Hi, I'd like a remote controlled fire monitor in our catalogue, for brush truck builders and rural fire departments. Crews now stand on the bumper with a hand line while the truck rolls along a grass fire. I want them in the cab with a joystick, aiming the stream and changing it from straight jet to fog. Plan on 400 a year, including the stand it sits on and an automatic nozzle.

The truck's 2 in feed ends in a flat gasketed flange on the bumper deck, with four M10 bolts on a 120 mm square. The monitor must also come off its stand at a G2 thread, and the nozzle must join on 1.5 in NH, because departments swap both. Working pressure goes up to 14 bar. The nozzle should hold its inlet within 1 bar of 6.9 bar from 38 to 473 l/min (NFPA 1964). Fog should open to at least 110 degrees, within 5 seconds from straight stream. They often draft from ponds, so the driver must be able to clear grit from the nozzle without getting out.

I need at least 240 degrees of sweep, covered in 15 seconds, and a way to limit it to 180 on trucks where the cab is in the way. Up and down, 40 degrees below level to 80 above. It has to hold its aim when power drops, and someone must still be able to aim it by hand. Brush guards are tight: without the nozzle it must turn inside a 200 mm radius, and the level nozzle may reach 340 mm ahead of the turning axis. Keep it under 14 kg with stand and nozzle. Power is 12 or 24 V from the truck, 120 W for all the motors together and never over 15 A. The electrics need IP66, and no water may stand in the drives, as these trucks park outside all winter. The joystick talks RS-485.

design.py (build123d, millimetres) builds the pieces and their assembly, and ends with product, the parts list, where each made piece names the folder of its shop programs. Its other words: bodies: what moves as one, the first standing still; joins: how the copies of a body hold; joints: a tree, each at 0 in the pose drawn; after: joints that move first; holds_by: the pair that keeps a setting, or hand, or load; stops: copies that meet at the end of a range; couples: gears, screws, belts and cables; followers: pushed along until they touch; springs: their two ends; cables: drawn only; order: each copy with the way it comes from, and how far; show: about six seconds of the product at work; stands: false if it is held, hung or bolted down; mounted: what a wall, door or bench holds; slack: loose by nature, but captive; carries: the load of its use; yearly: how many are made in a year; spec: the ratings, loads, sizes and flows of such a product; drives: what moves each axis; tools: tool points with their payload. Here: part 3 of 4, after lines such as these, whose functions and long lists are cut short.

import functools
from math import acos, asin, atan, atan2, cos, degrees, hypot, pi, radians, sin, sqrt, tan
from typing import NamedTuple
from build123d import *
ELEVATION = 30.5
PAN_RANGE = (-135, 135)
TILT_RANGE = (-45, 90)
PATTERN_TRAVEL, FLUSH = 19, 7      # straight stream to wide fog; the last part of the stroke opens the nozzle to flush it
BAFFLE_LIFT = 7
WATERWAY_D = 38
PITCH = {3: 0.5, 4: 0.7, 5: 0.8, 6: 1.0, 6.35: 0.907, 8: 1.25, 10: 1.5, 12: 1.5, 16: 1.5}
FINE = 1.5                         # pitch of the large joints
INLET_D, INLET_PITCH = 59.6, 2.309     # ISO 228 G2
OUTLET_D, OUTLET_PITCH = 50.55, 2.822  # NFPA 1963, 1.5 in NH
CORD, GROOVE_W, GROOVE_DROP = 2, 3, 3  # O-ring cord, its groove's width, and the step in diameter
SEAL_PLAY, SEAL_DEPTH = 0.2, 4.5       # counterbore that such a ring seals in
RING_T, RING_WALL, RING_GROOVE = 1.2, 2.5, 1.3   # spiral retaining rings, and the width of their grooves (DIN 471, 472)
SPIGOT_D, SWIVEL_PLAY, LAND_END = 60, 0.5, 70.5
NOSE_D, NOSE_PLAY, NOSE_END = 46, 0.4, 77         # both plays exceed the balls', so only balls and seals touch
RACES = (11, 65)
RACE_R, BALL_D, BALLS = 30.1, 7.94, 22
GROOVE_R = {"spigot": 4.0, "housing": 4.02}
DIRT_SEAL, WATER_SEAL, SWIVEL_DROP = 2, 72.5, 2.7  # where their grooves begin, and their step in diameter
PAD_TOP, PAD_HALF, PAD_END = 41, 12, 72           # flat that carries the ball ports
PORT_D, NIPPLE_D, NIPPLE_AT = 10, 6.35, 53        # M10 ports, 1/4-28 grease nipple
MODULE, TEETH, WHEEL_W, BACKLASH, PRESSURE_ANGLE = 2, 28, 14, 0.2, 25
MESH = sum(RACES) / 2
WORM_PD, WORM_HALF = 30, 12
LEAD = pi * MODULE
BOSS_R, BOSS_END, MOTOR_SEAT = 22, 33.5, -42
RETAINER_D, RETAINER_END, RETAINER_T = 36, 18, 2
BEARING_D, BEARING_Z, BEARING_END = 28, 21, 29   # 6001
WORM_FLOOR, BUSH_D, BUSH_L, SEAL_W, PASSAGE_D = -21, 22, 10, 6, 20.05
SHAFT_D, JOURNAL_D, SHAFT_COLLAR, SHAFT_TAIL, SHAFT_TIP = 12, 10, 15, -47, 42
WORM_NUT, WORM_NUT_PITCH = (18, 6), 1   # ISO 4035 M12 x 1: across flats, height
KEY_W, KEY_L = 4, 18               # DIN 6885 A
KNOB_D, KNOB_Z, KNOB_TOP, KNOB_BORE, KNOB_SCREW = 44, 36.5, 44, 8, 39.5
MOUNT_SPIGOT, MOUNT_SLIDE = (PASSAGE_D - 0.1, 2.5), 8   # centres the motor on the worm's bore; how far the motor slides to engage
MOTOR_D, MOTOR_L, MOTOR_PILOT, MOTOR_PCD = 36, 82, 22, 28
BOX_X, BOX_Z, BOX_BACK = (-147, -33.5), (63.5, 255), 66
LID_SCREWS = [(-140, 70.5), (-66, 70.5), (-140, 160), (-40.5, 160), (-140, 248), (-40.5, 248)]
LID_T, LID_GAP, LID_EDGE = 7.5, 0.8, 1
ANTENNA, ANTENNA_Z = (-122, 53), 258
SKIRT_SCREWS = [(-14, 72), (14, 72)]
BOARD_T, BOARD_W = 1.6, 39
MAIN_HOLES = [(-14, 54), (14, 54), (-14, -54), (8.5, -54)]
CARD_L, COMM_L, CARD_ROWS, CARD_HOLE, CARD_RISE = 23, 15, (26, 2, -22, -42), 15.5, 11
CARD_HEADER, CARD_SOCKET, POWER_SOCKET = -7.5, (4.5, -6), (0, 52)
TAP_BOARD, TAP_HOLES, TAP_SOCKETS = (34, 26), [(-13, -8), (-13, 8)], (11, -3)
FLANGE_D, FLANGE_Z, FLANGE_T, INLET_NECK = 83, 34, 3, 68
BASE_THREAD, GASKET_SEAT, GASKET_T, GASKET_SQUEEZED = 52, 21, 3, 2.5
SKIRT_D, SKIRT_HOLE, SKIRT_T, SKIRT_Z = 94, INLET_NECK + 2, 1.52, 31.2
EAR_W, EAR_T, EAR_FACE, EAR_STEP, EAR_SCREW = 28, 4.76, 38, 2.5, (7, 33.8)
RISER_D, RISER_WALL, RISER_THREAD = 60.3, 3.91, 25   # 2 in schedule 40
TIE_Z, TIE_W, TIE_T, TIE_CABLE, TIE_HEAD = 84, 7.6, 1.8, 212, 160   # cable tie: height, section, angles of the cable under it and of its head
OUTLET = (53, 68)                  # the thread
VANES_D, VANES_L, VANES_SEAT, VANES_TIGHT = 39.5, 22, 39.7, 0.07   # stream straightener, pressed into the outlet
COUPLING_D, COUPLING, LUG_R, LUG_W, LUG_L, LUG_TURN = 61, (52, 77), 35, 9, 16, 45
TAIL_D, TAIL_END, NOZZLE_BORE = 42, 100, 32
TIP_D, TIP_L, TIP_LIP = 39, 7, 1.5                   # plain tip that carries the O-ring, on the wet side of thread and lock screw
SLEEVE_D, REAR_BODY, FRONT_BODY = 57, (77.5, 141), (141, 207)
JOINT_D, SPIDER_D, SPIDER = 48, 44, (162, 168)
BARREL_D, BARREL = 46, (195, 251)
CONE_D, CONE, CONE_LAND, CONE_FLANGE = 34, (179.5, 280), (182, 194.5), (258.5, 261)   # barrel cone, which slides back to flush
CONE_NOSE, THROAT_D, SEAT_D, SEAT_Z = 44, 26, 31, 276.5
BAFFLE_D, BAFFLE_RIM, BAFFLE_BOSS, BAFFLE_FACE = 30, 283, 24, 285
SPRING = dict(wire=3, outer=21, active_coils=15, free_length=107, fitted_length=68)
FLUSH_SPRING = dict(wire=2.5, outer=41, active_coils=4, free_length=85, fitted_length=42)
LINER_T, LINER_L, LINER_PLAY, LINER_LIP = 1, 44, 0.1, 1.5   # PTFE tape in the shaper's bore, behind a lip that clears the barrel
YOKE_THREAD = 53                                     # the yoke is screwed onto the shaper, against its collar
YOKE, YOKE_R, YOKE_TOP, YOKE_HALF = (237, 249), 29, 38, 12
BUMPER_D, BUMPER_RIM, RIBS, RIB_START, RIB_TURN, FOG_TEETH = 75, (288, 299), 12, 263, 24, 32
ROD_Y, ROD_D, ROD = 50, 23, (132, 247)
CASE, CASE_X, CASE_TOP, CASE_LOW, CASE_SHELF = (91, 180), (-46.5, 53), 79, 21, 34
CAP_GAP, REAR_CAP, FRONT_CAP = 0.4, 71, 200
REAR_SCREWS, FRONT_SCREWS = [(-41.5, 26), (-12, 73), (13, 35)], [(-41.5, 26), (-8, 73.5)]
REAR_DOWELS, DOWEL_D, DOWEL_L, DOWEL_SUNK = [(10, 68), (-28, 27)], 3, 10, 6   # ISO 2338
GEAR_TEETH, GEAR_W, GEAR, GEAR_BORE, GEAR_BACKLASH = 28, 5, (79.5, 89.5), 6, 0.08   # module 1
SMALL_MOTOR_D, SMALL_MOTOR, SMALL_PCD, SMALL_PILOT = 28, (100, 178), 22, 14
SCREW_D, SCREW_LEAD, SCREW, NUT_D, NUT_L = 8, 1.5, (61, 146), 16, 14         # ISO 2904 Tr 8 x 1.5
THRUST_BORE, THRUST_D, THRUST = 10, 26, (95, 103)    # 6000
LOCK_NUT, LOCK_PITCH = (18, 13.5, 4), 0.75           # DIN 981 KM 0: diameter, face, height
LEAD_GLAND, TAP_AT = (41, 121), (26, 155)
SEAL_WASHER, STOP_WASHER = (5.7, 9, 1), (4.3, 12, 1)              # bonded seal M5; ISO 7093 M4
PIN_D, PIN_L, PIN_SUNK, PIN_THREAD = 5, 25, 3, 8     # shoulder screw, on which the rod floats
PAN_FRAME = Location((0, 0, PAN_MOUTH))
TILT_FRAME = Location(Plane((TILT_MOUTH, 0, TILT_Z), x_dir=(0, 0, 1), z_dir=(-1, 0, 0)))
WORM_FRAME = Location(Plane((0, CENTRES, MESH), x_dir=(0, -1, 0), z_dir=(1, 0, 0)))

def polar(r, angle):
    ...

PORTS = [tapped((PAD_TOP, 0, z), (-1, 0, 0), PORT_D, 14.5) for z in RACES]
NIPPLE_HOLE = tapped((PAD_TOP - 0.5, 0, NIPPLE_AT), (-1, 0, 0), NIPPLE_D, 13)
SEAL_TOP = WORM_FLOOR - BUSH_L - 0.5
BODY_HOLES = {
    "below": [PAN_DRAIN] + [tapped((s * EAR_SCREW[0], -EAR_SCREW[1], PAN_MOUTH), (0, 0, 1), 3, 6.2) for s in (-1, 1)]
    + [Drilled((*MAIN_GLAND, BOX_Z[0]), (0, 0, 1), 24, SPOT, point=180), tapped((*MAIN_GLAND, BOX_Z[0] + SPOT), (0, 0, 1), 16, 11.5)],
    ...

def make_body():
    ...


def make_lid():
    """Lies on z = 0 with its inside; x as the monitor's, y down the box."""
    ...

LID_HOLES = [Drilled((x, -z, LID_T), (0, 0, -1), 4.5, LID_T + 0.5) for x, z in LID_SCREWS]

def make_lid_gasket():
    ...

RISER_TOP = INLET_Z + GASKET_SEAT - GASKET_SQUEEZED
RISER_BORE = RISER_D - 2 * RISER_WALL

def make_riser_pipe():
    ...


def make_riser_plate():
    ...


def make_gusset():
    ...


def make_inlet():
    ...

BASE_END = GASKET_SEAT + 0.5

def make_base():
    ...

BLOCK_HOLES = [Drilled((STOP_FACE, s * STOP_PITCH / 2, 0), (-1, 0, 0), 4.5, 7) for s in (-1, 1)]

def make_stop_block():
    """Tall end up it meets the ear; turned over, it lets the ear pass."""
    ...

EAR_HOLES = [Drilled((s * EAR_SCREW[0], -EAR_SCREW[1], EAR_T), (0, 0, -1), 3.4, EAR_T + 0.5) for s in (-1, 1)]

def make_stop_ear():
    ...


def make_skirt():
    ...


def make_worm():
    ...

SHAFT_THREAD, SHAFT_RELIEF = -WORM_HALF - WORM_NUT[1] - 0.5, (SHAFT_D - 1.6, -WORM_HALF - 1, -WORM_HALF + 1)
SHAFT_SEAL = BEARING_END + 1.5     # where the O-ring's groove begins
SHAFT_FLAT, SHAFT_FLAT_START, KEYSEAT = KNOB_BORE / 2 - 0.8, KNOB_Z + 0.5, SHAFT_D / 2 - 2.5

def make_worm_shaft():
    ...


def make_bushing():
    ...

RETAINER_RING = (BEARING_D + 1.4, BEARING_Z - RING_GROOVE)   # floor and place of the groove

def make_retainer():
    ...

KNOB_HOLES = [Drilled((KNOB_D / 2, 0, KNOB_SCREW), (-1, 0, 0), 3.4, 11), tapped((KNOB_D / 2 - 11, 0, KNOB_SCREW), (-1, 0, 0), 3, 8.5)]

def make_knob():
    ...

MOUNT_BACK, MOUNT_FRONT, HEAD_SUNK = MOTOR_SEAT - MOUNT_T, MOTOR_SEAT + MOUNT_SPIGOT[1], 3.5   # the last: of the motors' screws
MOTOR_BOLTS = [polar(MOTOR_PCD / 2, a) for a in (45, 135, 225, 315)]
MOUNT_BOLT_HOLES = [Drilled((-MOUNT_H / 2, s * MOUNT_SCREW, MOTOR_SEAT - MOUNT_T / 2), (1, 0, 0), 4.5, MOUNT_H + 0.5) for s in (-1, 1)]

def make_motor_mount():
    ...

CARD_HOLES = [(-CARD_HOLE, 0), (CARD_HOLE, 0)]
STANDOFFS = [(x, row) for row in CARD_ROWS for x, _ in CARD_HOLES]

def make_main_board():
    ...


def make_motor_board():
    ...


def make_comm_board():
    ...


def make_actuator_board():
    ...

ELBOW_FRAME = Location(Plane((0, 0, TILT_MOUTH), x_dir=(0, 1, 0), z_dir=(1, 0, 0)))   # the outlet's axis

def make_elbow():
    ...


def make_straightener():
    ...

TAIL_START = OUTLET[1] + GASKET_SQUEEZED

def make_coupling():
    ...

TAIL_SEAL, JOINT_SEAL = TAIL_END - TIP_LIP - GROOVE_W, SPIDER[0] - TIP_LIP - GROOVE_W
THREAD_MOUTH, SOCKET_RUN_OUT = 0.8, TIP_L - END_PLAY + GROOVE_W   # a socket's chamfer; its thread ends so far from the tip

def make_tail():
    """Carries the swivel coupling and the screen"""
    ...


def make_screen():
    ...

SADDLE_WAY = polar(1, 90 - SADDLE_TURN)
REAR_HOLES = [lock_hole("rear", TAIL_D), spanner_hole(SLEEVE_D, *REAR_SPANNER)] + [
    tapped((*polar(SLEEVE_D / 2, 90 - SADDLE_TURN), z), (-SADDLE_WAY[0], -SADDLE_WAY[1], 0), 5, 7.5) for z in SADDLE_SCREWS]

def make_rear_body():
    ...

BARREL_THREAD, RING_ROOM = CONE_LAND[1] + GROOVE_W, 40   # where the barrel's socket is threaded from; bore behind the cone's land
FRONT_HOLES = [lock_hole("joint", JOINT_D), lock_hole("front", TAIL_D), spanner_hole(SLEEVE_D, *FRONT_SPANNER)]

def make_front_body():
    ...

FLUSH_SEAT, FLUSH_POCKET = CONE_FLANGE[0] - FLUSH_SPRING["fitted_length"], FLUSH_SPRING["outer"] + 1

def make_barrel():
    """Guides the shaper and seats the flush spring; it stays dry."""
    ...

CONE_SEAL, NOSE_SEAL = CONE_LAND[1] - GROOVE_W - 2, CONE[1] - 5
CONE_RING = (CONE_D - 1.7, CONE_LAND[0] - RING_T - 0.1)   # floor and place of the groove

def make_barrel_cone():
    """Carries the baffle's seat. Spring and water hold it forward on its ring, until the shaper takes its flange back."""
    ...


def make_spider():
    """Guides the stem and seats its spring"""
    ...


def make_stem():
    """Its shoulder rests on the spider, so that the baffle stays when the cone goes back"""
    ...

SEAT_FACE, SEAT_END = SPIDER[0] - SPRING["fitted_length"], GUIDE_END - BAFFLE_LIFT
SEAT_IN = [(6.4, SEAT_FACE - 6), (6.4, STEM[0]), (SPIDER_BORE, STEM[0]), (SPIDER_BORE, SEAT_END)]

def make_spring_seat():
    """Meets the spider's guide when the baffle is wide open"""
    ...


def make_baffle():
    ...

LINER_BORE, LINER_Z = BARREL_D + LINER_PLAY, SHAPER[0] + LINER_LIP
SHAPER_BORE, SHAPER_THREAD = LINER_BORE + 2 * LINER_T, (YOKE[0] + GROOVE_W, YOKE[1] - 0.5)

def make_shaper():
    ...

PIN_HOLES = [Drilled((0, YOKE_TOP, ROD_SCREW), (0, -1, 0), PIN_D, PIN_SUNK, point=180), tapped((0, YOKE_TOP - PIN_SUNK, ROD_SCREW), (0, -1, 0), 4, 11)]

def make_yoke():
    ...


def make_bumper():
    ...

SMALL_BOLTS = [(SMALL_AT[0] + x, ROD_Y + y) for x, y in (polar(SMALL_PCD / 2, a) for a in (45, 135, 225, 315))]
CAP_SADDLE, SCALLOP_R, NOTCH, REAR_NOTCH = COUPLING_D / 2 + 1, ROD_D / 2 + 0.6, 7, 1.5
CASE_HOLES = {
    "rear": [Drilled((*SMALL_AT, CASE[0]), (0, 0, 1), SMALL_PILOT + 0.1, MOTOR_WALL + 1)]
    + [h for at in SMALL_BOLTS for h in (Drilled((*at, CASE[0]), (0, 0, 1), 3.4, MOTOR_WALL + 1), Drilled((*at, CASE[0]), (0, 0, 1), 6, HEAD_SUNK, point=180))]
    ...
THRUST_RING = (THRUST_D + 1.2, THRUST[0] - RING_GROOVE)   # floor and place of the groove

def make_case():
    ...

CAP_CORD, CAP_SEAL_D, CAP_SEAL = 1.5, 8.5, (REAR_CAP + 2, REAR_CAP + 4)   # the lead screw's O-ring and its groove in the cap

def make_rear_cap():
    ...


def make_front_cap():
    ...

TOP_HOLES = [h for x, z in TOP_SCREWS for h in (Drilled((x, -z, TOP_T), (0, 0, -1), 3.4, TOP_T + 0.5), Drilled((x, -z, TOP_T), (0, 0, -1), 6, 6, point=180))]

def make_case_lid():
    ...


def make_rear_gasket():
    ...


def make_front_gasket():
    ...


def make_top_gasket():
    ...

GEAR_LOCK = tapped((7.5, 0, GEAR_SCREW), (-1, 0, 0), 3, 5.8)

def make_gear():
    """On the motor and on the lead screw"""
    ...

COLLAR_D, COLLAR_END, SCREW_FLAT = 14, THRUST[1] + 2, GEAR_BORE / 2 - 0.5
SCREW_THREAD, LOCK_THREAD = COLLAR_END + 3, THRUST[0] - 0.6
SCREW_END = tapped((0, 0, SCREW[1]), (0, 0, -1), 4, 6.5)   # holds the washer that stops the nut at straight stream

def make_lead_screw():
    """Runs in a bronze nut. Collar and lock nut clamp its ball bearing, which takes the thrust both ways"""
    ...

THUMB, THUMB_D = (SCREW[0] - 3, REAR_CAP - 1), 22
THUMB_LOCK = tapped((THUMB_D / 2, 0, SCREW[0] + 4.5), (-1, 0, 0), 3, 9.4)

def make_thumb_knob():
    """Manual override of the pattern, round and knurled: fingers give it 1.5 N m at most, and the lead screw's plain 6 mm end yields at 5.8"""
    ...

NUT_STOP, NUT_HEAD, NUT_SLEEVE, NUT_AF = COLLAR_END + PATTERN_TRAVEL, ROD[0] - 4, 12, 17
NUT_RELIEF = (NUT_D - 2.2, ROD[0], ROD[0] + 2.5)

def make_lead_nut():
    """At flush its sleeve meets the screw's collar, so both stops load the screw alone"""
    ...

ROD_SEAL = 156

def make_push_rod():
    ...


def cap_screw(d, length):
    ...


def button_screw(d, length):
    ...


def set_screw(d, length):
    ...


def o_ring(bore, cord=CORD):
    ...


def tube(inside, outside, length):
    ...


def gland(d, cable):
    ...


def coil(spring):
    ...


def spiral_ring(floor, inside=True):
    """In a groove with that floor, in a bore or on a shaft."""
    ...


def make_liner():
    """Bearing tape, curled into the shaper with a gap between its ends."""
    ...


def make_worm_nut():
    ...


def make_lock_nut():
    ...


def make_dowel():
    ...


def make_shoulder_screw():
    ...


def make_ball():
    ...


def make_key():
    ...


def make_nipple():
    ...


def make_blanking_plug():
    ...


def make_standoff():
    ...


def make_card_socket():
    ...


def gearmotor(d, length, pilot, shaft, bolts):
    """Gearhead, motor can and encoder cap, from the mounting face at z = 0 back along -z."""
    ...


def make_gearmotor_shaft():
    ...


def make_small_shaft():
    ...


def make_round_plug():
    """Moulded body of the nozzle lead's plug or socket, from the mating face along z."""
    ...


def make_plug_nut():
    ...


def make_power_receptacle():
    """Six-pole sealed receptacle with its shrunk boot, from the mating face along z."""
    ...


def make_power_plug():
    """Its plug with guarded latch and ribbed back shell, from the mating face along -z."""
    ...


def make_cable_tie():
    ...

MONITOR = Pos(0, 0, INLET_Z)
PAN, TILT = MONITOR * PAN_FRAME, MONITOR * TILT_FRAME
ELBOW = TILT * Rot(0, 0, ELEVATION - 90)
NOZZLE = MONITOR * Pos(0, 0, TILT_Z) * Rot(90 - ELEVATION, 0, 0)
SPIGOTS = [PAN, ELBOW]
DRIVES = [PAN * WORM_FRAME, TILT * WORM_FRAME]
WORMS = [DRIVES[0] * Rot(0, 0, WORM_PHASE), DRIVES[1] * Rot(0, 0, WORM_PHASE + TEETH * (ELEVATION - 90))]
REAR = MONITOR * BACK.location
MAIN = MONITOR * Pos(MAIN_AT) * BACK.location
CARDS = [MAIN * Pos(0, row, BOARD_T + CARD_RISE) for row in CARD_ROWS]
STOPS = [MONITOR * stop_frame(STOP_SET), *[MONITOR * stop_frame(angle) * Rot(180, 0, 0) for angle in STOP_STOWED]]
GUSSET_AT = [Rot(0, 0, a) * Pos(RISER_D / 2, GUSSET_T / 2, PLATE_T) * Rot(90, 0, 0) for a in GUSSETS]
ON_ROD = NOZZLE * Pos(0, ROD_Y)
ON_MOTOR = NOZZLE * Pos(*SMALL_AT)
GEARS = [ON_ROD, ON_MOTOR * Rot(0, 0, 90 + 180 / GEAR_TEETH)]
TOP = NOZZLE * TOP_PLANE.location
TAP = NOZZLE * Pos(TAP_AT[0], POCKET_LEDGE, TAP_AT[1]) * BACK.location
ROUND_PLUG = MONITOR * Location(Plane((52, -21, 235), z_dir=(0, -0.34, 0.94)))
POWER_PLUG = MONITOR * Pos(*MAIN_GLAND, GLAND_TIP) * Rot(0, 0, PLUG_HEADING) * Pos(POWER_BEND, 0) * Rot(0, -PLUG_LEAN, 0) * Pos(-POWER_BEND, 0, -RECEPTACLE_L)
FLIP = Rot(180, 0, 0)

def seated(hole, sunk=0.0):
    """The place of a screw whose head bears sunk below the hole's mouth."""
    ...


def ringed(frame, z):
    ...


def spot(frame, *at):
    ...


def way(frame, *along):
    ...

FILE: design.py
if __name__ == "__main__":
    gusset, stop_block, worm, worm_shaft, bushing, retainer, knob = (
        make_gusset(), make_stop_block(), make_worm(), make_worm_shaft(), make_bushing(), make_retainer(), make_knob())
    mount, motor_board, gear, ball, key, nipple, standoff = (
        make_motor_mount(), make_motor_board(), make_gear(), make_ball(), make_key(), make_nipple(), make_standoff())
    motor, motor_shaft = gearmotor(MOTOR_D, MOTOR_L, MOTOR_PILOT, 8, MOTOR_BOLTS), make_gearmotor_shaft()
    small_motor = gearmotor(SMALL_MOTOR_D, SMALL_MOTOR[1] - SMALL_MOTOR[0], SMALL_PILOT, GEAR_BORE, [polar(SMALL_PCD / 2, a) for a in (45, 135, 225, 315)])
    round_plug, plug_nut, card_socket, worm_nut, dowel = make_round_plug(), make_plug_nut(), make_card_socket(), make_worm_nut(), make_dowel()
    assembly = Compound(children=[
        make_riser_plate(),  # Riser plate-1
        make_riser_pipe(),  # Riser pipe-1
        *[at * gusset for at in GUSSET_AT],  # Gusset
        MONITOR * Pos(0, 0, GASKET_SEAT - GASKET_T) * tube(RISER_BORE, INLET_D, GASKET_T),  # Inlet gasket-1
        MONITOR * make_inlet(),  # Inlet-1
        MONITOR * make_base(),  # Base-1
        ringed(MONITOR, FLANGE_Z - GROOVE_W) * o_ring(BASE_THREAD - GROOVE_DROP),  # Base O-ring-1
        *[at * stop_block for at in STOPS],  # Stop block
        *[at * seated(h) * button_screw(4, 10) for at in STOPS for h in BLOCK_HOLES],  # Stop screw
        *[ringed(at, DIRT_SEAL) * o_ring(SPIGOT_D - GROOVE_DROP) for at in SPIGOTS],  # Dirt seal
        *[ringed(at, WATER_SEAL) * o_ring(NOSE_D - GROOVE_DROP) for at in SPIGOTS],  # Water seal
        MONITOR * make_body(),  # Body-1
        *[at * Rot(0, 0, k * 360 / BALLS) * Pos(RACE_R, 0, z) * ball for at in (PAN, TILT) for z in RACES for k in range(BALLS)],  # Swivel ball
        *[at * seated(h, PAD_TOP - RACE_R - GROOVE_R["housing"] - 8) * set_screw(PORT_D, 8) for at in (PAN, TILT) for h in PORTS],  # Port screw
        *[at * seated(NIPPLE_HOLE) * nipple for at in (PAN, TILT)],  # Grease nipple
        PAN * Pos(0, 0, -EAR_T) * make_stop_ear(),  # Stop ear-1
        *[PAN * Pos(*h.at[:2], -EAR_T) * FLIP * button_screw(3, 10) for h in EAR_HOLES],  # Ear screw
        MONITOR * Pos(0, 0, SKIRT_Z) * make_skirt(),  # Cable skirt-1
        *[REAR * Pos(x, -z, BOX_BACK + SKIRT_T) * button_screw(5, 10) for x, z in SKIRT_SCREWS],  # Skirt screw
        *[at * Pos(0, 0, SEAL_TOP - SEAL_W) * tube(JOURNAL_D - 0.5, BUSH_D, SEAL_W) for at in DRIVES],  # Cup seal
        *[at * bushing for at in DRIVES],  # Bushing
        *[at * worm for at in WORMS],  # Worm
        *[at * worm_shaft for at in WORMS],  # Worm shaft
        *[at * key for at in WORMS],  # Key
        *[at * Pos(0, 0, -WORM_HALF - WORM_NUT[1]) * worm_nut for at in WORMS],  # Worm nut
        *[ringed(at, SHAFT_SEAL) * o_ring(SHAFT_COLLAR - GROOVE_DROP) for at in WORMS],  # Shaft O-ring
        *[at * Pos(0, 0, BEARING_Z) * tube(SHAFT_D, 17.1, BEARING_END - BEARING_Z) for at in WORMS],  # Worm bearing inner
        *[at * Pos(0, 0, BEARING_Z) * tube(17.6, BEARING_D, BEARING_END - BEARING_Z) for at in DRIVES],  # Worm bearing outer
        *[at * Pos(0, 0, BEARING_Z - RING_T) * spiral_ring(RETAINER_RING[0]) for at in DRIVES],  # Worm bearing ring
        *[at * retainer for at in DRIVES],  # Retainer
        *[ringed(at, BOSS_END - GROOVE_W) * o_ring(RETAINER_D - GROOVE_DROP) for at in DRIVES],  # Retainer O-ring
        *[at * knob for at in WORMS],  # Knob
        *[at * seated(KNOB_HOLES[0], KNOB_D / 2 - SHAFT_FLAT - 6) * set_screw(3, 6) for at in WORMS],  # Knob screw
        *[at * mount for at in DRIVES],  # Motor mount
        *[at * Pos(0, 0, MOUNT_BACK) * motor for at in DRIVES],  # Gearmotor
        *[at * Pos(0, 0, MOUNT_BACK) * motor_shaft for at in WORMS],  # Gearmotor shaft
        *[at * Pos(*xy, MOTOR_SEAT - HEAD_SUNK) * cap_screw(3, 10) for at in DRIVES for xy in MOTOR_BOLTS],  # Motor screw
        *[at * seated(h) * cap_screw(4, 40) for at in DRIVES for h in MOUNT_BOLT_HOLES],  # Mount screw
        MAIN * make_main_board(),  # Main board-1
        *[MAIN * Pos(*at, BOARD_T) * cap_screw(4, 8) for at in MAIN_HOLES],  # Board screw
        *[MAIN * Pos(CARD_HEADER, row, BOARD_T) * card_socket for row in CARD_ROWS],  # Card socket
        *[MAIN * Pos(*at, BOARD_T) * standoff for at in STANDOFFS],  # Standoff
        *[MAIN * Pos(*at) * FLIP * button_screw(3, 6) for at in STANDOFFS],  # Standoff screw
        *[at * motor_board for at in CARDS[:3]],  # Motor board
        CARDS[3] * make_comm_board(),  # Communication board-1
        *[at * Pos(*xy, BOARD_T) * button_screw(3, 6) for at in CARDS for xy in CARD_HOLES],  # Card screw
        REAR * Pos(0, 0, BOX_BACK) * make_lid_gasket(),  # Lid gasket-1
        REAR * Pos(0, 0, BOX_BACK + LID_GAP) * make_lid(),  # Lid-1
        *[REAR * Pos(0, 0, BOX_BACK + LID_GAP) * seated(h) * button_screw(4, 16) for h in LID_HOLES],  # Lid screw
        MONITOR * Pos(*ANTENNA, ANTENNA_Z) * make_blanking_plug(),  # Antenna plug-1
        MONITOR * seated(BODY_HOLES["below"][-1]) * gland(16, 8),  # Main gland-1
        MONITOR * seated(BODY_HOLES["side"][-1]) * gland(12, 5.5),  # Lead gland-1
        POWER_PLUG * make_power_receptacle(),  # Power receptacle-1
        POWER_PLUG * make_power_plug(),  # Power plug-1
        Pos(0, 0, TIE_Z) * make_cable_tie(),  # Cable tie-1
        ELBOW * make_elbow(),  # Elbow-1
        NOZZLE * Pos(0, 0, OUTLET[1] - VANES_L) * make_straightener(),  # Straightener-1
        NOZZLE * Pos(0, 0, OUTLET[1]) * tube(WATERWAY_D, OUTLET_D, GASKET_T),  # Outlet gasket-1
        NOZZLE * make_coupling(),  # Coupling-1
        NOZZLE * make_tail(),  # Tail-1
        NOZZLE * Pos(0, 0, TAIL_START) * make_screen(),  # Screen-1
        ringed(NOZZLE, TAIL_SEAL) * o_ring(TIP_D - GROOVE_DROP),  # Nozzle O-ring-1
        NOZZLE * make_rear_body(),  # Rear body-1
        ringed(NOZZLE, JOINT_SEAL) * o_ring(SPIDER_D - GROOVE_DROP),  # Joint O-ring-1
        NOZZLE * make_front_body(),  # Front body-1
        *[NOZZLE * seated(h, (SLEEVE_D - TAIL_D) / 2 - 6) * set_screw(4, 6) for h in (REAR_HOLES[0], FRONT_HOLES[1])],  # Nozzle lock screw

        NOZZLE * seated(FRONT_HOLES[0], (SLEEVE_D - JOINT_D) / 2 - 4) * set_screw(4, 4),  # Joint lock screw-1
        NOZZLE * make_spider(),  # Spider-1
        NOZZLE * make_barrel(),  # Barrel-1
        NOZZLE * Pos(0, 0, FLUSH_SEAT) * coil(FLUSH_SPRING),  # Flush spring-1
        NOZZLE * make_barrel_cone(),  # Barrel cone-1
        ringed(NOZZLE, CONE_SEAL) * o_ring(CONE_D - GROOVE_DROP),  # Cone O-ring-1
        NOZZLE * Pos(0, 0, CONE_LAND[0] - RING_T) * spiral_ring(CONE_RING[0], False),  # Cone ring-1
        ringed(NOZZLE, NOSE_SEAL) * o_ring(CONE_NOSE - GROOVE_DROP),  # Shaper O-ring-1
        NOZZLE * make_stem(),  # Stem-1
        NOZZLE * Pos(0, 0, SEAT_FACE) * coil(SPRING),  # Baffle spring-1
        NOZZLE * make_spring_seat(),  # Spring seat-1
        NOZZLE * Pos(0, 0, SEAT_IN[0][1]) * FLIP * button_screw(6, 35),  # Seat screw-1
        NOZZLE * make_baffle(),  # Baffle-1
        NOZZLE * Pos(0, 0, BAFFLE_FACE - 1) * button_screw(6, 16),  # Baffle screw-1
        NOZZLE * make_shaper(),  # Shaper-1
        NOZZLE * make_yoke(),  # Yoke-1
        NOZZLE * Pos(0, 0, LINER_Z) * make_liner(),  # Shaper liner-1
        NOZZLE * make_bumper(),  # Bumper-1
        NOZZLE * make_case(),  # Actuator case-1
        *[NOZZLE * seated(h) * tube(*SEAL_WASHER) for h in CASE_HOLES["saddle"][1::2]],  # Saddle seal
        *[NOZZLE * seated(h, -SEAL_WASHER[2]) * cap_screw(5, 16) for h in CASE_HOLES["saddle"][1::2]],  # Saddle screw
        ON_MOTOR * Pos(0, 0, SMALL_MOTOR[0]) * FLIP * small_motor,  # Pattern motor-1
        GEARS[1] * Pos(0, 0, SMALL_MOTOR[0]) * FLIP * make_small_shaft(),  # Pattern motor shaft-1
        *[NOZZLE * Pos(*at, CASE[0] + HEAD_SUNK) * FLIP * cap_screw(3, 10) for at in SMALL_BOLTS],  # Pattern motor screw
        *[at * gear for at in GEARS],  # Gear
        *[at * seated(GEAR_LOCK, 7.5 - SCREW_FLAT - 4) * set_screw(3, 4) for at in GEARS],  # Gear screw
        ON_ROD * make_lead_screw(),  # Lead screw-1
        ON_ROD * Pos(0, 0, THRUST[0]) * tube(THRUST_BORE, 15.1, THRUST[1] - THRUST[0]),  # Thrust bearing inner-1
        ON_ROD * Pos(0, 0, THRUST[0]) * tube(15.6, THRUST_D, THRUST[1] - THRUST[0]),  # Thrust bearing outer-1
        ON_ROD * Pos(0, 0, THRUST[0] - RING_T) * spiral_ring(THRUST_RING[0]),  # Thrust bearing ring-1
        ON_ROD * Pos(0, 0, THRUST[0] - LOCK_NUT[2]) * make_lock_nut(),  # Lock nut-1
        ON_ROD * Pos(0, 0, sum(CAP_SEAL) / 2) * o_ring(GEAR_BORE, CAP_CORD),  # Screw O-ring-1
        ON_ROD * make_thumb_knob(),  # Thumb knob-1
        ON_ROD * seated(THUMB_LOCK, THUMB_D / 2 - SCREW_FLAT - 6) * set_screw(3, 6),  # Thumb knob screw-1
        ON_ROD * make_lead_nut(),  # Lead nut-1
        ON_ROD * seated(SCREW_END) * tube(*STOP_WASHER),  # Stop washer-1
        ON_ROD * seated(SCREW_END, -STOP_WASHER[2]) * cap_screw(4, 6),  # Stop washer screw-1
        ON_ROD * make_push_rod(),  # Push rod-1
        ringed(ON_ROD, ROD_SEAL) * o_ring(ROD_D - GROOVE_DROP),  # Rod O-ring-1
        NOZZLE * seated(PIN_HOLES[1], -PIN_L) * make_shoulder_screw(),  # Rod screw-1
        NOZZLE * Pos(0, 0, CASE[0] - 0.5) * make_rear_gasket(),  # Rear gasket-1
        NOZZLE * make_rear_cap(),  # Rear cap-1
        *[NOZZLE * Pos(*at, CASE[0] + DOWEL_SUNK - DOWEL_L) * dowel for at in REAR_DOWELS],  # Rear cap dowel
        *[NOZZLE * Pos(*at, REAR_CAP + REAR_NOTCH) * FLIP * cap_screw(3, 25) for at in REAR_SCREWS],  # Rear cap screw
        NOZZLE * Pos(0, 0, CASE[1]) * make_front_gasket(),  # Front gasket-1
        NOZZLE * make_front_cap(),  # Front cap-1
        *[NOZZLE * Pos(*at, FRONT_CAP - NOTCH) * cap_screw(3, 20) for at in FRONT_SCREWS],  # Front cap screw
        TAP * make_actuator_board(),  # Actuator board-1
        *[TAP * Pos(*at, BOARD_T) * button_screw(3, 6) for at in TAP_HOLES],  # Actuator board screw
        TOP * make_top_gasket(),  # Top gasket-1
        TOP * Pos(0, 0, CAP_GAP) * make_case_lid(),  # Actuator lid-1
        *[TOP * Pos(0, 0, CAP_GAP) * seated(h, h.depth) * cap_screw(3, 12) for h in TOP_HOLES[1::2]],  # Actuator lid screw
        NOZZLE * Pos(LEAD_GLAND[0], CASE_SHELF, LEAD_GLAND[1]) * Rot(90, 0, 0) * gland(12, 5.5),  # Lead gland-2
        ROUND_PLUG * round_plug,  # Nozzle plug-1
        ROUND_PLUG * FLIP * round_plug,  # Nozzle plug-2
        ROUND_PLUG * plug_nut,  # Plug nut-1
        ROUND_PLUG * FLIP * plug_nut,  # Plug nut-2
    ])


# ---------------------------------------------------------------- product
def copies(name, *numbers):
    """copies("Pin", 3) gives Pin-1 to Pin-3; copies("Pin", 2, 3) gives Pin-2 and Pin-3."""
    return [f"{name}-{k}" for k in range(numbers[0] if len(numbers) > 1 else 1, numbers[-1] + 1)]


def one(*names, k=1):
    return [f"{name}-{k}" for name in names]


def put(names, direction=None, travel=40, **more):
    step = {"put": [names] if isinstance(names, str) else names, **more}
    return {**step, "from": direction, "travel": travel} if direction else step


def group(name, steps, direction=None, travel=40):
    return [{"group": name, "steps": steps}, put("@" + name, direction, travel)]


def thread(male, d, pitch, start, end):
    return {"male": male, "d": d, "pitch": pitch, "from": list(start), "to": list(end)}


def on_axis(male, d, pitch, z0, z1):
    return thread(male, d, pitch, (0, 0, z0), (0, 0, z1))


def made(folder, material, finish, *threads):
    return {"folder": folder, "material": material, "finish": finish, **({"threads": list(threads)} if threads else {})}


def bought(name, **more):
    return {"bought": name, **more}


def screw(name):
    return bought(name, material="stainless steel 304", finish="stainless steel")


def lock_screw(length):
    return bought(f"set screw M4 x {length} with nylon tip, hexagon socket", material="stainless steel 304", finish="stainless steel", grams=0.4,
                  threads=[on_axis(True, 4, PITCH[4], 0, -length)])


def retaining_ring(kind, d):
    return bought(f"spiral retaining ring, {kind}, {d} x {RING_T}, stainless", material="stainless spring steel 301", finish="stainless steel", grams=1.8, flexible=True)


def seal(bore, cord=CORD):
    return bought(f"ORING {bore:g}x{cord:g}", material="rubber NBR", finish="black rubber")


UP, DOWN, BEHIND = [0, 0, 1], [0, 0, -1], [0, 1, 0]
AHEAD, ASTERN, OVER = way(NOZZLE, 0, 0, 1), way(NOZZLE, 0, 0, -1), way(NOZZLE, 0, 1, 0)
ALU, CASTING, STAINLESS = "aluminium 6061-T6", "aluminium A356", "stainless steel 303"  # the castings are aged to T6
BLACK, PAINTED, SILVER = "black anodised", "#141414 paint", "#b9bcb4 paint"
MOTOR = "DC planetary gear motor 36 mm, 12 V 4 A, 3 N m at 90 rpm, 130 rpm free, Hall encoder, 6 mm hexagon shaft"
SMALL = "DC planetary gear motor 28 mm, 12 V 2 A, 1.1 N m at 125 rpm, 175 rpm free, Hall encoder"
ROUND, POWER = "micro cordset 1/2-20 UNF, dual key, 6 poles, 4 A, moulded plug with coupling nut", "Deutsch DT sealed connector pair, 6 poles, 13 A a pole"


def swivel_steps(k, frame):
    """The balls go in by the ports, the furthest first; then the ports are closed."""
    out, steps = way(frame, 1, 0, 0), []
    for row in (2 * k - 2, 2 * k - 1):
        for n in sorted(range(BALLS), key=lambda n: -min(n, BALLS - n)):
            angle = 360 / BALLS * (-n if n <= BALLS // 2 else BALLS - n)
            turn = {"turn": {"at": spot(frame, 0, 0, 0), "axis": way(frame, 0, 0, 1), "angle": angle}} if n else {}
            steps.append(put(f"Swivel ball-{row * BALLS + n + 1}", out, 20, **turn))
    return steps + [put(copies("Port screw", 2 * k - 1, 2 * k), out, 15), put(f"Grease nipple-{k}", out, 15)]


def drive_steps(k):
    """Worm, shaft and bearing are built into the retainer on the bench and wound in as one; the motor then slides into the shaft and its bore."""
    frame = DRIVES[k - 1]
    out, back, side = way(frame, 0, 0, 1), way(frame, 0, 0, -1), way(WORMS[k - 1], 1, 0, 0)
    return [
        {"group": f"cartridge {k}", "steps": [
            put(f"Retainer-{k}"), put(f"Retainer O-ring-{k}", back, 18), put(one("Worm bearing inner", "Worm bearing outer", k=k), back, 15),
            put(f"Worm bearing ring-{k}", back, 6), *group(f"shaft {k}", [put(f"Worm shaft-{k}"), put(f"Shaft O-ring-{k}", out, 15)], out, 90),
            put(f"Key-{k}", side, 10), put(f"Worm-{k}", back, 72), put(f"Worm nut-{k}", back, 40)]},
        put(f"@cartridge {k}", out, 85, lead=LEAD, at=spot(frame, 0, 0, 0)), put(f"Knob-{k}", out, 10), put(f"Knob screw-{k}", side, 22),
        {"group": f"motor {k}", "steps": [put(f"Motor mount-{k}"), put(one("Gearmotor", "Gearmotor shaft", k=k), back, 20),
                                          put(copies("Motor screw", 4 * k - 3, 4 * k), out, 20)]},
        put(f"@motor {k}", path=[way(frame, 0, 0, -MOUNT_SLIDE), [0, 50, 0]]), put(copies("Mount screw", 2 * k - 1, 2 * k), BEHIND, 50),
    ]


def outward(frame, hole):
    return way(frame, *(-Vector(hole.along)))


base_steps = [put("Base-1"), put("Base O-ring-1", DOWN, 14), put("Dirt seal-1", UP, 80), put("Water seal-1", UP, 8),
              *[step for k, at in enumerate(STOPS, 1) for step in (put(f"Stop block-{k}", way(at, 1, 0, 0), 15),
                                                                   put(copies("Stop screw", 2 * k - 1, 2 * k), way(at, 1, 0, 0), 15))]]
body_steps = [put("Body-1"), put("Stop ear-1", DOWN, 10), put(copies("Ear screw", 2), DOWN, 15),
              *[put(f"{name}-{k}", way(at, 0, 0, 1), 75) for k, at in enumerate(DRIVES, 1) for name in ("Cup seal", "Bushing")],
              put("Main gland-1", DOWN, 15), put("Lead gland-1", [1, 0, 0], 80), put("Antenna plug-1", UP, 15)]
elbow_steps = [put("Elbow-1"), put("Dirt seal-2", [-1, 0, 0], 80), put("Water seal-2", [-1, 0, 0], 8), put("Straightener-1", AHEAD, 25)]
board_steps = [put("Main board-1"), put(copies("Card socket", 4), BEHIND, 15), put(copies("Standoff", 8), BEHIND, 15), put(copies("Standoff screw", 8), [0, -1, 0], 12),
               put([*copies("Motor board", 3), "Communication board-1"], BEHIND, 15), put(copies("Card screw", 8), BEHIND, 12)]
valve_steps = [put("Front body-1"), put("Barrel-1", AHEAD, 15), put("Nozzle lock screw-2", outward(NOZZLE, FRONT_HOLES[1]), 12), put("Flush spring-1", AHEAD, 40),
               *group("cone", [put("Barrel cone-1"), put("Cone O-ring-1", ASTERN, 15), put("Shaper O-ring-1", AHEAD, 10)], AHEAD, 80),
               put("Cone ring-1", ASTERN, 45), put("Spider-1", ASTERN, 35),
               *group("baffle", [put("Stem-1"), put("Baffle-1", AHEAD, 12), put("Baffle screw-1", AHEAD, 20)], AHEAD, 180),
               put("Baffle spring-1", ASTERN, 55), put("Spring seat-1", ASTERN, 28), put("Seat screw-1", ASTERN, 40)]
shaper_steps = [put("Shaper-1"), put("Shaper liner-1", ASTERN, 48), put("Yoke-1", AHEAD, 60), put("Bumper-1", AHEAD, 50)]
rod_steps = [put("Lead screw-1"), put("Lead nut-1", AHEAD, 25), put("Stop washer-1", AHEAD, 5), put("Stop washer screw-1", AHEAD, 10),
             *group("push rod", [put("Push rod-1"), put("Rod O-ring-1", ASTERN, 32)], AHEAD, 25)]
actuator_steps = [
    put("Actuator case-1"), put(copies("Rear cap dowel", 2), ASTERN, 10), put(one("Pattern motor", "Pattern motor shaft"), AHEAD, 105),
    put(copies("Pattern motor screw", 4), ASTERN, 15), put(one("Thrust bearing inner", "Thrust bearing outer"), ASTERN, 28), put("Thrust bearing ring-1", ASTERN, 20),
    *group("rod", rod_steps, AHEAD, 125), put("Lock nut-1", ASTERN, 38),
    put("Gear-2", ASTERN, 14), put("Gear screw-2", way(GEARS[1], 1, 0, 0), 14), put("Gear-1", ASTERN, 32), put("Gear screw-1", way(GEARS[0], 1, 0, 0), 14),
    put("Rear gasket-1", ASTERN, 35), *group("rear cap", [put("Rear cap-1"), put("Screw O-ring-1", ASTERN, 6)], ASTERN, 35),
    put(copies("Rear cap screw", 3), ASTERN, 30), put("Thumb knob-1", ASTERN, 14), put("Thumb knob screw-1", way(ON_ROD, 1, 0, 0), 12),
    put("Front gasket-1", way(NOZZLE, -1, 0, 0), 50), put("Front cap-1", way(NOZZLE, -1, 0, 0), 50), put(copies("Front cap screw", 2), AHEAD, 25),
    put("Lead gland-2", way(NOZZLE, 0, -1, 0), 15)]
nozzle_steps = [
    put("Tail-1"), put("Coupling-1", AHEAD, 52), put("Nozzle O-ring-1", AHEAD, 6), put("Rear body-1", AHEAD, 25),
    put("Nozzle lock screw-1", outward(NOZZLE, REAR_HOLES[0]), 12), put("Joint O-ring-1", AHEAD, 6),
    *group("valve", valve_steps, AHEAD, 85), put("Joint lock screw-1", outward(NOZZLE, FRONT_HOLES[0]), 12),
    *group("shaper", shaper_steps, AHEAD, 65), *group("actuator", actuator_steps, OVER, 40),
    *[put(copies(name, 2), way(NOZZLE, *SADDLE_WAY, 0), 60) for name in ("Saddle seal", "Saddle screw")], put("Rod screw-1", OVER, 40),
    put("Actuator board-1", OVER, 20), put(copies("Actuator board screw", 2), OVER, 20), put("Top gasket-1", OVER, 15), put("Actuator lid-1", OVER, 15),
    put(copies("Actuator lid screw", 4), OVER, 20), put("Screen-1", ASTERN, 22), put("Outlet gasket-1", ASTERN, 22)]


def cable(d, finish, *stretches):
    """stretches: (body, frame, points); a point is x, y, z, and then the cable's direction where that is fixed."""
    through = [[body, spot(frame, *p[:3]), *([way(frame, *p[3:])] if len(p) > 3 else [])] for body, frame, points in stretches for p in points]
    return {"d": d, "finish": finish, "through": through}


SOCKET_TOP = BOARD_T + 7           # JST XH, 3 A
CARD_PLUG = (*CARD_SOCKET, BOARD_T + 10)   # Micro-Fit, 8.5 A
product = {
    "name": "Remote controlled wildland fire monitor with electric automatic fog nozzle",
    "yearly": 400,
    "pieces": {
        "Riser plate": made("riser_plate", "mild steel S235", PAINTED),
        "Riser pipe": made("riser_pipe", "mild steel S235", PAINTED, on_axis(True, INLET_D, INLET_PITCH, RISER_TOP - RISER_THREAD, RISER_TOP)),
        "Gusset": made("gusset", "mild steel S235", PAINTED),
        "Inlet": made("inlet", ALU, BLACK, on_axis(False, INLET_D, INLET_PITCH, 0, GASKET_SEAT - 5), on_axis(False, BASE_THREAD, FINE, GASKET_SEAT, FLANGE_Z - SEAL_DEPTH)),
        "Base": made("base", ALU, BLACK, on_axis(True, BASE_THREAD, FINE, BASE_END, FLANGE_Z - GROOVE_W)),
        "Stop block": made("stop_block", ALU, BLACK),
        "Stop ear": made("stop_ear", "stainless steel 304", "stainless steel"),
        "Cable skirt": made("skirt", "stainless steel 304", "stainless steel"),
        "Body": made("body", CASTING, SILVER, *[thread(False, RETAINER_D, FINE, spot(at * WORM_FRAME, 0, 0, BOSS_END - SEAL_DEPTH), spot(at * WORM_FRAME, 0, 0, RETAINER_END - 3))
                                                for at in (PAN_FRAME, TILT_FRAME)]),
        "Lid": made("lid", ALU, BLACK),
        "Lid gasket": made("lid_gasket", "rubber EPDM", "black rubber"),
        "Bushing": made("bushing", "phosphor bronze", "bronze"),
        "Worm": made("worm", STAINLESS, "stainless steel"),
        "Worm shaft": made("worm_shaft", STAINLESS, "stainless steel", on_axis(True, SHAFT_D, WORM_NUT_PITCH, SHAFT_THREAD, SHAFT_RELIEF[1])),
        "Retainer": made("retainer", STAINLESS, "stainless steel", on_axis(True, RETAINER_D, FINE, RETAINER_END, BOSS_END - GROOVE_W)),
        "Knob": made("knob", ALU, BLACK),
        "Motor mount": made("motor_mount", ALU, "aluminium"),
        "Main board": made("main_board", "FR4", "green plastic"),
        "Motor board": made("motor_board", "FR4", "green plastic"),
        "Communication board": made("comm_board", "FR4", "green plastic"),
        "Actuator board": made("actuator_board", "FR4", "green plastic"),
        "Elbow": made("elbow", CASTING, SILVER, thread(True, OUTLET_D, OUTLET_PITCH, spot(ELBOW_FRAME, 0, 0, OUTLET[0]), spot(ELBOW_FRAME, 0, 0, OUTLET[1]))),
        "Straightener": made("straightener", "aluminium 6063-T6", "aluminium"),
        "Coupling": made("coupling", ALU, BLACK, on_axis(False, OUTLET_D, OUTLET_PITCH, COUPLING[0], OUTLET[1] - 0.5)),
        "Tail": made("tail", ALU, BLACK, on_axis(True, TAIL_D, FINE, REAR_BODY[0] + GROOVE_W, TAIL_END - TIP_L)),
        "Rear body": made("rear_body", ALU, BLACK, on_axis(False, TAIL_D, FINE, REAR_BODY[0], TAIL_END - SOCKET_RUN_OUT),
                          on_axis(True, JOINT_D, FINE, REAR_BODY[1] + GROOVE_W, SPIDER[0] - TIP_L)),
        "Front body": made("front_body", ALU, BLACK, on_axis(False, JOINT_D, FINE, FRONT_BODY[0], SPIDER[0] - SOCKET_RUN_OUT),
                           on_axis(False, TAIL_D, FINE, BARREL_THREAD, FRONT_BODY[1])),
        "Barrel": made("barrel", ALU, BLACK, on_axis(True, TAIL_D, FINE, BARREL[0], FRONT_BODY[1] - GROOVE_W)),
        "Barrel cone": made("barrel_cone", ALU, BLACK),
        "Flush spring": made("flush_spring", "stainless steel 304", "stainless steel"),
        "Screen": made("screen", "stainless steel 304", "stainless steel"),
        "Spider": made("spider", ALU, BLACK),
        "Stem": made("stem", STAINLESS, "stainless steel"),
        "Spring seat": made("spring_seat", STAINLESS, "stainless steel"),
        "Baffle spring": made("baffle_spring", "stainless steel 304", "stainless steel"),
        "Baffle": made("baffle", STAINLESS, "stainless steel"),
        "Shaper": made("shaper", ALU, BLACK, on_axis(True, YOKE_THREAD, FINE, *SHAPER_THREAD)),
        "Yoke": made("yoke", ALU, BLACK, on_axis(False, YOKE_THREAD, FINE, *YOKE)),
        "Bumper": made("bumper", "rubber EPDM", "black rubber"),
        "Actuator case": made("actuator_case", ALU, BLACK),
        "Rear cap": made("rear_cap", ALU, BLACK),
        "Front cap": made("front_cap", ALU, BLACK),
        "Actuator lid": made("actuator_lid", ALU, BLACK),
        "Rear gasket": made("rear_gasket", "rubber EPDM", "black rubber"),
        "Front gasket": made("front_gasket", "rubber EPDM", "black rubber"),
        "Top gasket": made("top_gasket", "rubber EPDM", "black rubber"),
        "Gear": made("gear", "steel C45", "blackened steel"),
        "Lead screw": made("lead_screw", STAINLESS, "stainless steel", on_axis(True, SCREW_D, SCREW_LEAD, SCREW_THREAD, SCREW[1]),
                           on_axis(True, THRUST_BORE, LOCK_PITCH, GEAR[1], LOCK_THREAD)),
        "Lead nut": made("lead_nut", "phosphor bronze", "bronze", on_axis(False, SCREW_D, SCREW_LEAD, NUT_HEAD, ROD[0] + NUT_L),
                         on_axis(True, NUT_D, FINE, NUT_RELIEF[2], ROD[0] + NUT_L)),
        "Push rod": made("push_rod", ALU, BLACK, on_axis(False, NUT_D, FINE, ROD[0], ROD[0] + NUT_L + 2.5)),
        "Thumb knob": made("thumb_knob", ALU, BLACK),
        **{name: bought(MOTOR, finish="zinc steel", material="steel", grams=grams, **more) for name, grams, more in (
            ("Gearmotor", 430, {"threads": [thread(False, 3, 0.5, (*at, 0), (*at, -7)) for at in MOTOR_BOLTS]}), ("Gearmotor shaft", 7, {}))},
        **{name: bought(SMALL, finish="zinc steel", material="steel", grams=grams, **more) for name, grams, more in (
            ("Pattern motor", 210, {"threads": [thread(False, 3, 0.5, (*polar(SMALL_PCD / 2, a), 0), (*polar(SMALL_PCD / 2, a), -7)) for a in (45, 135, 225, 315)]}),
            ("Pattern motor shaft", 5, {}))},
        "Swivel ball": bought("polyamide-imide bearing ball 7.94 mm", material="PA6", finish="#8a7433 plastic", grams=0.4),  # PA6 stands for polyamide-imide
        **{f"{name} {ring}": bought(f"BEARING {size}") for name, size in (("Worm bearing", 6001), ("Thrust bearing", 6000)) for ring in ("inner", "outer")},
        "Worm bearing ring": retaining_ring("for a bore", BEARING_D), "Thrust bearing ring": retaining_ring("for a bore", THRUST_D),
        "Cone ring": retaining_ring("for a shaft", CONE_D),
        "Worm nut": screw("ISO4035 M12x1"), "Rear cap dowel": screw(f"ISO2338 {DOWEL_D}x{DOWEL_L}"),
        "Lock nut": bought("slotted lock nut DIN 981 KM 0, M10 x 0.75", material="steel", finish="blackened steel", grams=4,
                           threads=[on_axis(False, THRUST_BORE, LOCK_PITCH, 0, LOCK_NUT[2])]),
        "Rod screw": bought(f"shoulder screw {PIN_D} x {PIN_L}, M4, hexagon socket", material="stainless steel 304", finish="stainless steel", grams=6,
                            threads=[on_axis(True, 4, PITCH[4], -PIN_L, -PIN_L - PIN_THREAD)]),
        "Key": bought(f"parallel key DIN 6885 A {KEY_W} x {KEY_W} x {KEY_L}", material="stainless steel 304", finish="stainless steel", grams=3),
        "Shaper liner": bought(f"bearing tape {LINER_T} x {LINER_L}, carbon-filled PTFE, cut to length", material="PTFE", finish="dark grey plastic", grams=13, flexible=True),
        "Cup seal": bought(f"shaft seal {JOURNAL_D} x {BUSH_D} x {SEAL_W} NBR", material="rubber NBR", finish="black rubber", grams=3),
        "Inlet gasket": bought("flat gasket for G2, EPDM, 3 mm", material="rubber EPDM", finish="black rubber", grams=3),
        "Outlet gasket": bought("hose gasket 1.5 in NH, EPDM, 3 mm", material="rubber EPDM", finish="black rubber", grams=3),
        "Base O-ring": seal(BASE_THREAD - GROOVE_DROP), "Dirt seal": seal(SPIGOT_D - GROOVE_DROP), "Water seal": seal(NOSE_D - GROOVE_DROP),
        "Retainer O-ring": seal(RETAINER_D - GROOVE_DROP), "Shaft O-ring": seal(SHAFT_COLLAR - GROOVE_DROP), "Nozzle O-ring": seal(TIP_D - GROOVE_DROP),
        "Joint O-ring": seal(SPIDER_D - GROOVE_DROP), "Shaper O-ring": seal(CONE_NOSE - GROOVE_DROP), "Rod O-ring": seal(ROD_D - GROOVE_DROP),
        "Cone O-ring": seal(CONE_D - GROOVE_DROP), "Screw O-ring": seal(GEAR_BORE, CAP_CORD),
        "Grease nipple": bought("grease nipple 1/4-28, straight", material="stainless steel 304", finish="stainless steel", grams=4,
                                threads=[on_axis(True, NIPPLE_D, PITCH[NIPPLE_D], 0, -5)]),
        "Antenna plug": bought("hexagon blanking plug M12 x 1.5 with seal", material="brass", finish="nickel", grams=11, threads=[on_axis(True, 12, FINE, 0, -7)]),
        "Standoff": bought("hexagon spacer M3 x 11, tapped through", material="brass", finish="nickel", grams=2, threads=[on_axis(False, 3, 0.5, 0, CARD_RISE)]),
        "Card socket": bought("socket strip 2 x 5, 2.54 mm pitch, 3 A", material="PA6", finish="black plastic", grams=1),
        "Main gland": bought("GLAND M16", finish="black plastic"), "Lead gland": bought("GLAND M12", finish="black plastic"),
        "Power receptacle": bought(POWER, material="PA6", finish="#9a9c90 plastic", grams=22), "Power plug": bought(POWER, material="PA6", finish="black plastic", grams=24),
        "Cable tie": bought(f"cable tie {TIE_W} x 300, weatherproof, 530 N", material="PA6", finish="black plastic", grams=4),
        "Nozzle plug": bought(ROUND, material="PA6", finish="black plastic", grams=9), "Plug nut": bought(ROUND, material="brass", finish="nickel", grams=8),
        "Saddle seal": bought("bonded sealing washer M5, 5.7 x 9 x 1, stainless with NBR lip", material="stainless steel 304", finish="stainless steel", grams=0.3),
        "Stop washer": bought("large washer ISO 7093, 4.3 x 12 x 1", material="stainless steel 304", finish="stainless steel", grams=0.8),
        "Port screw": screw("ISO4026 M10x8"), "Knob screw": screw("ISO4026 M3x6"), "Joint lock screw": lock_screw(4),
        "Nozzle lock screw": lock_screw(6), "Gear screw": screw("ISO4026 M3x4"), "Thumb knob screw": screw("ISO4026 M3x6"),
        "Stop screw": screw("ISO7380 M4x10"), "Ear screw": screw("ISO7380 M3x10"), "Skirt screw": screw("ISO7380 M5x10"), "Lid screw": screw("ISO7380 M4x16"),
        "Standoff screw": screw("ISO7380 M3x6"), "Card screw": screw("ISO7380 M3x6"), "Actuator board screw": screw("ISO7380 M3x6"),
        "Seat screw": screw("ISO7380 M6x35"), "Baffle screw": screw("ISO7380 M6x16"),
        "Motor screw": screw("ISO4762 M3x10"), "Mount screw": screw("ISO4762 M4x40"), "Board screw": screw("ISO4762 M4x8"), "Saddle screw": screw("ISO4762 M5x16"),
        "Pattern motor screw": screw("ISO4762 M3x10"), "Rear cap screw": screw("ISO4762 M3x25"),
        "Front cap screw": screw("ISO4762 M3x20"), "Actuator lid screw": screw("ISO4762 M3x12"), "Stop washer screw": screw("ISO4762 M4x6"),
    },
    "bodies": {
        "base": one("Riser plate", "Riser pipe", "Inlet", "Base"),
        "turret": [*one("Body", "Stop ear", "Cable skirt", "Main board", "Communication board", "Lid gasket", "Lid", "Antenna plug", "Main gland", "Lead gland"),
                   *[c for name, n in (("Swivel ball", 4 * BALLS), ("Port screw", 4), ("Grease nipple", 2), ("Ear screw", 2), ("Skirt screw", 2),
                                       ("Cup seal", 2), ("Bushing", 2), ("Worm bearing outer", 2), ("Worm bearing ring", 2), ("Retainer", 2), ("Retainer O-ring", 2), ("Motor mount", 2),
                                       ("Gearmotor", 2), ("Motor screw", 8), ("Mount screw", 4), ("Board screw", 4), ("Standoff", 8), ("Standoff screw", 8),
                                       ("Card socket", 4), ("Motor board", 3), ("Card screw", 8), ("Lid screw", len(LID_SCREWS))) for c in copies(name, n)]],
        **{name: one("Worm", "Worm shaft", "Key", "Worm nut", "Shaft O-ring", "Worm bearing inner", "Knob", "Knob screw", "Gearmotor shaft", k=k)
           for k, name in ((1, "pan worm"), (2, "tilt worm"))},
        "nozzle": [*one("Elbow", "Straightener", "Outlet gasket", "Coupling", "Tail", "Screen", "Nozzle O-ring", "Rear body", "Joint O-ring", "Front body", "Spider", "Barrel",
                        "Baffle spring", "Flush spring", "Actuator case", "Pattern motor", "Thrust bearing outer", "Thrust bearing ring", "Rear gasket", "Rear cap", "Screw O-ring",
                        "Front gasket", "Front cap", "Actuator board", "Top gasket", "Actuator lid", "Joint lock screw"), *one("Dirt seal", "Water seal", "Lead gland", k=2),
                   *[c for name, n in (("Nozzle lock screw", 2), ("Saddle seal", 2), ("Saddle screw", 2), ("Pattern motor screw", 4), ("Rear cap dowel", 2), ("Rear cap screw", 3),
                                       ("Front cap screw", 2), ("Actuator board screw", 2), ("Actuator lid screw", 4))
                     for c in copies(name, n)]],
        "barrel cone": one("Barrel cone", "Cone O-ring", "Cone ring", "Shaper O-ring"),
        "shaper": one("Shaper", "Shaper liner", "Yoke", "Bumper", "Push rod", "Lead nut", "Rod O-ring", "Rod screw"),
        "lead screw": one("Lead screw", "Gear", "Gear screw", "Thrust bearing inner", "Lock nut", "Thumb knob", "Thumb knob screw",
                          "Stop washer", "Stop washer screw"),
        "pattern rotor": ["Pattern motor shaft-1", *one("Gear", "Gear screw", k=2)],
        "baffle": one("Stem", "Baffle", "Baffle screw", "Spring seat", "Seat screw"),
        "power plug": one("Power receptacle", "Power plug"),
        "nozzle plug": copies("Nozzle plug", 2) + copies("Plug nut", 2),
    },
    "joins": [
        ["Riser pipe-1", "Riser plate-1", "weld"],  # MIG fillets
        *[[g, other, "weld"] for g in copies("Gusset", 3) for other in ("Riser pipe-1", "Riser plate-1")],
        *[[c, "Body-1", "press"] for name in ("Bushing", "Cup seal") for c in copies(name, 2)],
        *[[f"Worm bearing inner-{k}", f"Worm shaft-{k}", "press"] for k in (1, 2)],
        ["Straightener-1", "Elbow-1", "press"], *[[c, "Actuator case-1", "press"] for c in copies("Rear cap dowel", 2)],
        *[[c, "Main board-1", "solder"] for c in copies("Card socket", 4)],
        ["Bumper-1", "Shaper-1", "glue"], ["Cable tie-1", "Riser pipe-1", "tie"],
        # The rest of the glue is anaerobic thread locker, which a spanner undoes. The other screws outside the boards have it too and are not listed
        *[[c, "Body-1", "glue"] for c in copies("Port screw", 4)],
        ["Base-1", "Inlet-1", "glue"], ["Inlet-1", "Riser pipe-1", "glue"], ["Lead nut-1", "Push rod-1", "glue"], ["Stop washer screw-1", "Lead screw-1", "glue"],
        *[[f"Worm nut-{k}", f"Worm shaft-{k}", "glue"] for k in (1, 2)], ["Lock nut-1", "Lead screw-1", "glue"],
        ["Yoke-1", "Shaper-1", "glue"], ["Seat screw-1", "Stem-1", "glue"], ["Baffle screw-1", "Stem-1", "glue"],
    ],
    "joints": [
        {"name": "pan", "type": "hinge", "on": "base", "moves": "turret", "at": spot(PAN, 0, 0, MESH), "axis": UP, "range": list(PAN_RANGE)},
        {"name": "tilt", "type": "hinge", "on": "turret", "moves": "nozzle", "at": spot(TILT, 0, 0, MESH), "axis": [-1, 0, 0], "range": [a - ELEVATION for a in TILT_RANGE]},
        *[{"name": name, "type": "hinge", "on": "turret", "moves": name, "at": spot(at, 0, 0, 0), "axis": way(at, 0, 0, 1)} for name, at in zip(("pan worm", "tilt worm"), DRIVES)],
        {"name": "pattern", "type": "slide", "on": "nozzle", "moves": "shaper", "at": spot(NOZZLE, 0, 0, YOKE[1]), "axis": AHEAD, "range": [-PATTERN_TRAVEL, 0]},
        {"name": "lead screw", "type": "hinge", "on": "nozzle", "moves": "lead screw", "at": spot(ON_ROD, 0, 0, CASE[0]), "axis": AHEAD},
        {"name": "pattern rotor", "type": "hinge", "on": "nozzle", "moves": "pattern rotor", "at": spot(ON_MOTOR, 0, 0, CASE[0]), "axis": AHEAD},
        {"name": "baffle", "type": "slide", "on": "nozzle", "moves": "baffle", "at": spot(NOZZLE, 0, 0, SPIDER[0]), "axis": AHEAD, "range": [0, BAFFLE_LIFT], "holds_by": "load"},
        {"name": "flush", "type": "slide", "on": "nozzle", "moves": "barrel cone", "at": spot(NOZZLE, 0, 0, CONE_LAND[1]), "axis": AHEAD, "range": [BARREL[1] - CONE_FLANGE[0], 0],
         "after": {"pattern": FLUSH - PATTERN_TRAVEL}},
        # Both connectors hang free in their cables and have no axis
        *[{"name": name, "type": "hinge", "on": on, "moves": name, "at": spot(at, 0, 0, 0), "axis": way(at, 0, 0, 1), "slack": True}
          for name, on, at in (("power plug", "turret", POWER_PLUG), ("nozzle plug", "nozzle", ROUND_PLUG))],
    ],
    "stops": [{"joint": "pattern", "at": -PATTERN_TRAVEL, "between": ["Lead nut-1", "Lead screw-1"]},
              {"joint": "pattern", "at": 0, "between": ["Lead nut-1", "Stop washer-1"]},
              {"joint": "baffle", "at": 0, "between": ["Stem-1", "Spider-1"]}, {"joint": "baffle", "at": BAFFLE_LIFT, "between": ["Spring seat-1", "Spider-1"]},
              {"joint": "flush", "at": 0, "between": ["Cone ring-1", "Front body-1"]},
              {"joint": "flush", "at": BARREL[1] - CONE_FLANGE[0], "between": ["Barrel cone-1", "Barrel-1"]}],
    "followers": [{"joint": "flush", "between": ["Barrel cone-1", "Shaper-1"], "toward": 1}],
    "couples": [
        {"follows": "pan worm", "drive": "pan", "ratio": -TEETH, "between": ["Worm-1", "Base-1"]},
        {"follows": "tilt worm", "drive": "tilt", "ratio": TEETH, "between": ["Worm-2", "Elbow-1"]},
        {"follows": "lead screw", "drive": "pattern", "ratio": -360 / SCREW_LEAD, "between": ["Lead screw-1", "Lead nut-1"]},
        {"follows": "pattern rotor", "drive": "lead screw", "ratio": -1, "between": ["Gear-2", "Gear-1"]},
    ],
    "springs": [{"copy": "Baffle spring-1", "from": ["baffle", spot(NOZZLE, 0, 0, SEAT_FACE)], "to": ["nozzle", spot(NOZZLE, 0, 0, SPIDER[0])]},
                {"copy": "Flush spring-1", "from": ["nozzle", spot(NOZZLE, 0, 0, FLUSH_SEAT)], "to": ["barrel cone", spot(NOZZLE, 0, 0, CONE_FLANGE[0])]}],

    # At a friction of 0.17, the worms give 3 N m x 28 at 22% efficiency, and the lead screw 1.1 N m on its lead of 1.5 mm at 25%, less 250 N for the seals.
    # Peaks are at the drivers' limits of 5 and 3 A, speeds at working load.
    # The controller finds each stop once, at half the current or less, when the encoder stops counting; from then on it halts short of them by count.
    "drives": [
        {"joint": "pan", "by": one("Gearmotor", "Gearmotor shaft"), "rated": 18, "peak": 22, "speed": 25},
        {"joint": "tilt", "by": one("Gearmotor", "Gearmotor shaft", k=2), "rated": 18, "peak": 22, "speed": 25},
        {"joint": "pattern", "by": one("Pattern motor", "Pattern motor shaft"), "rated": 800, "peak": 1200, "speed": 4},
    ],
    "tools": [{"on": "Barrel-1", "at": spot(NOZZLE, 0, 0, BUMPER_RIM[1]), "payload_kg": 0.3}],  # the water that fills the nozzle
    "carries": [{"on": ["Barrel-1"], "newtons": 640, "way": ASTERN}],  # the stream's reaction at 14 bar
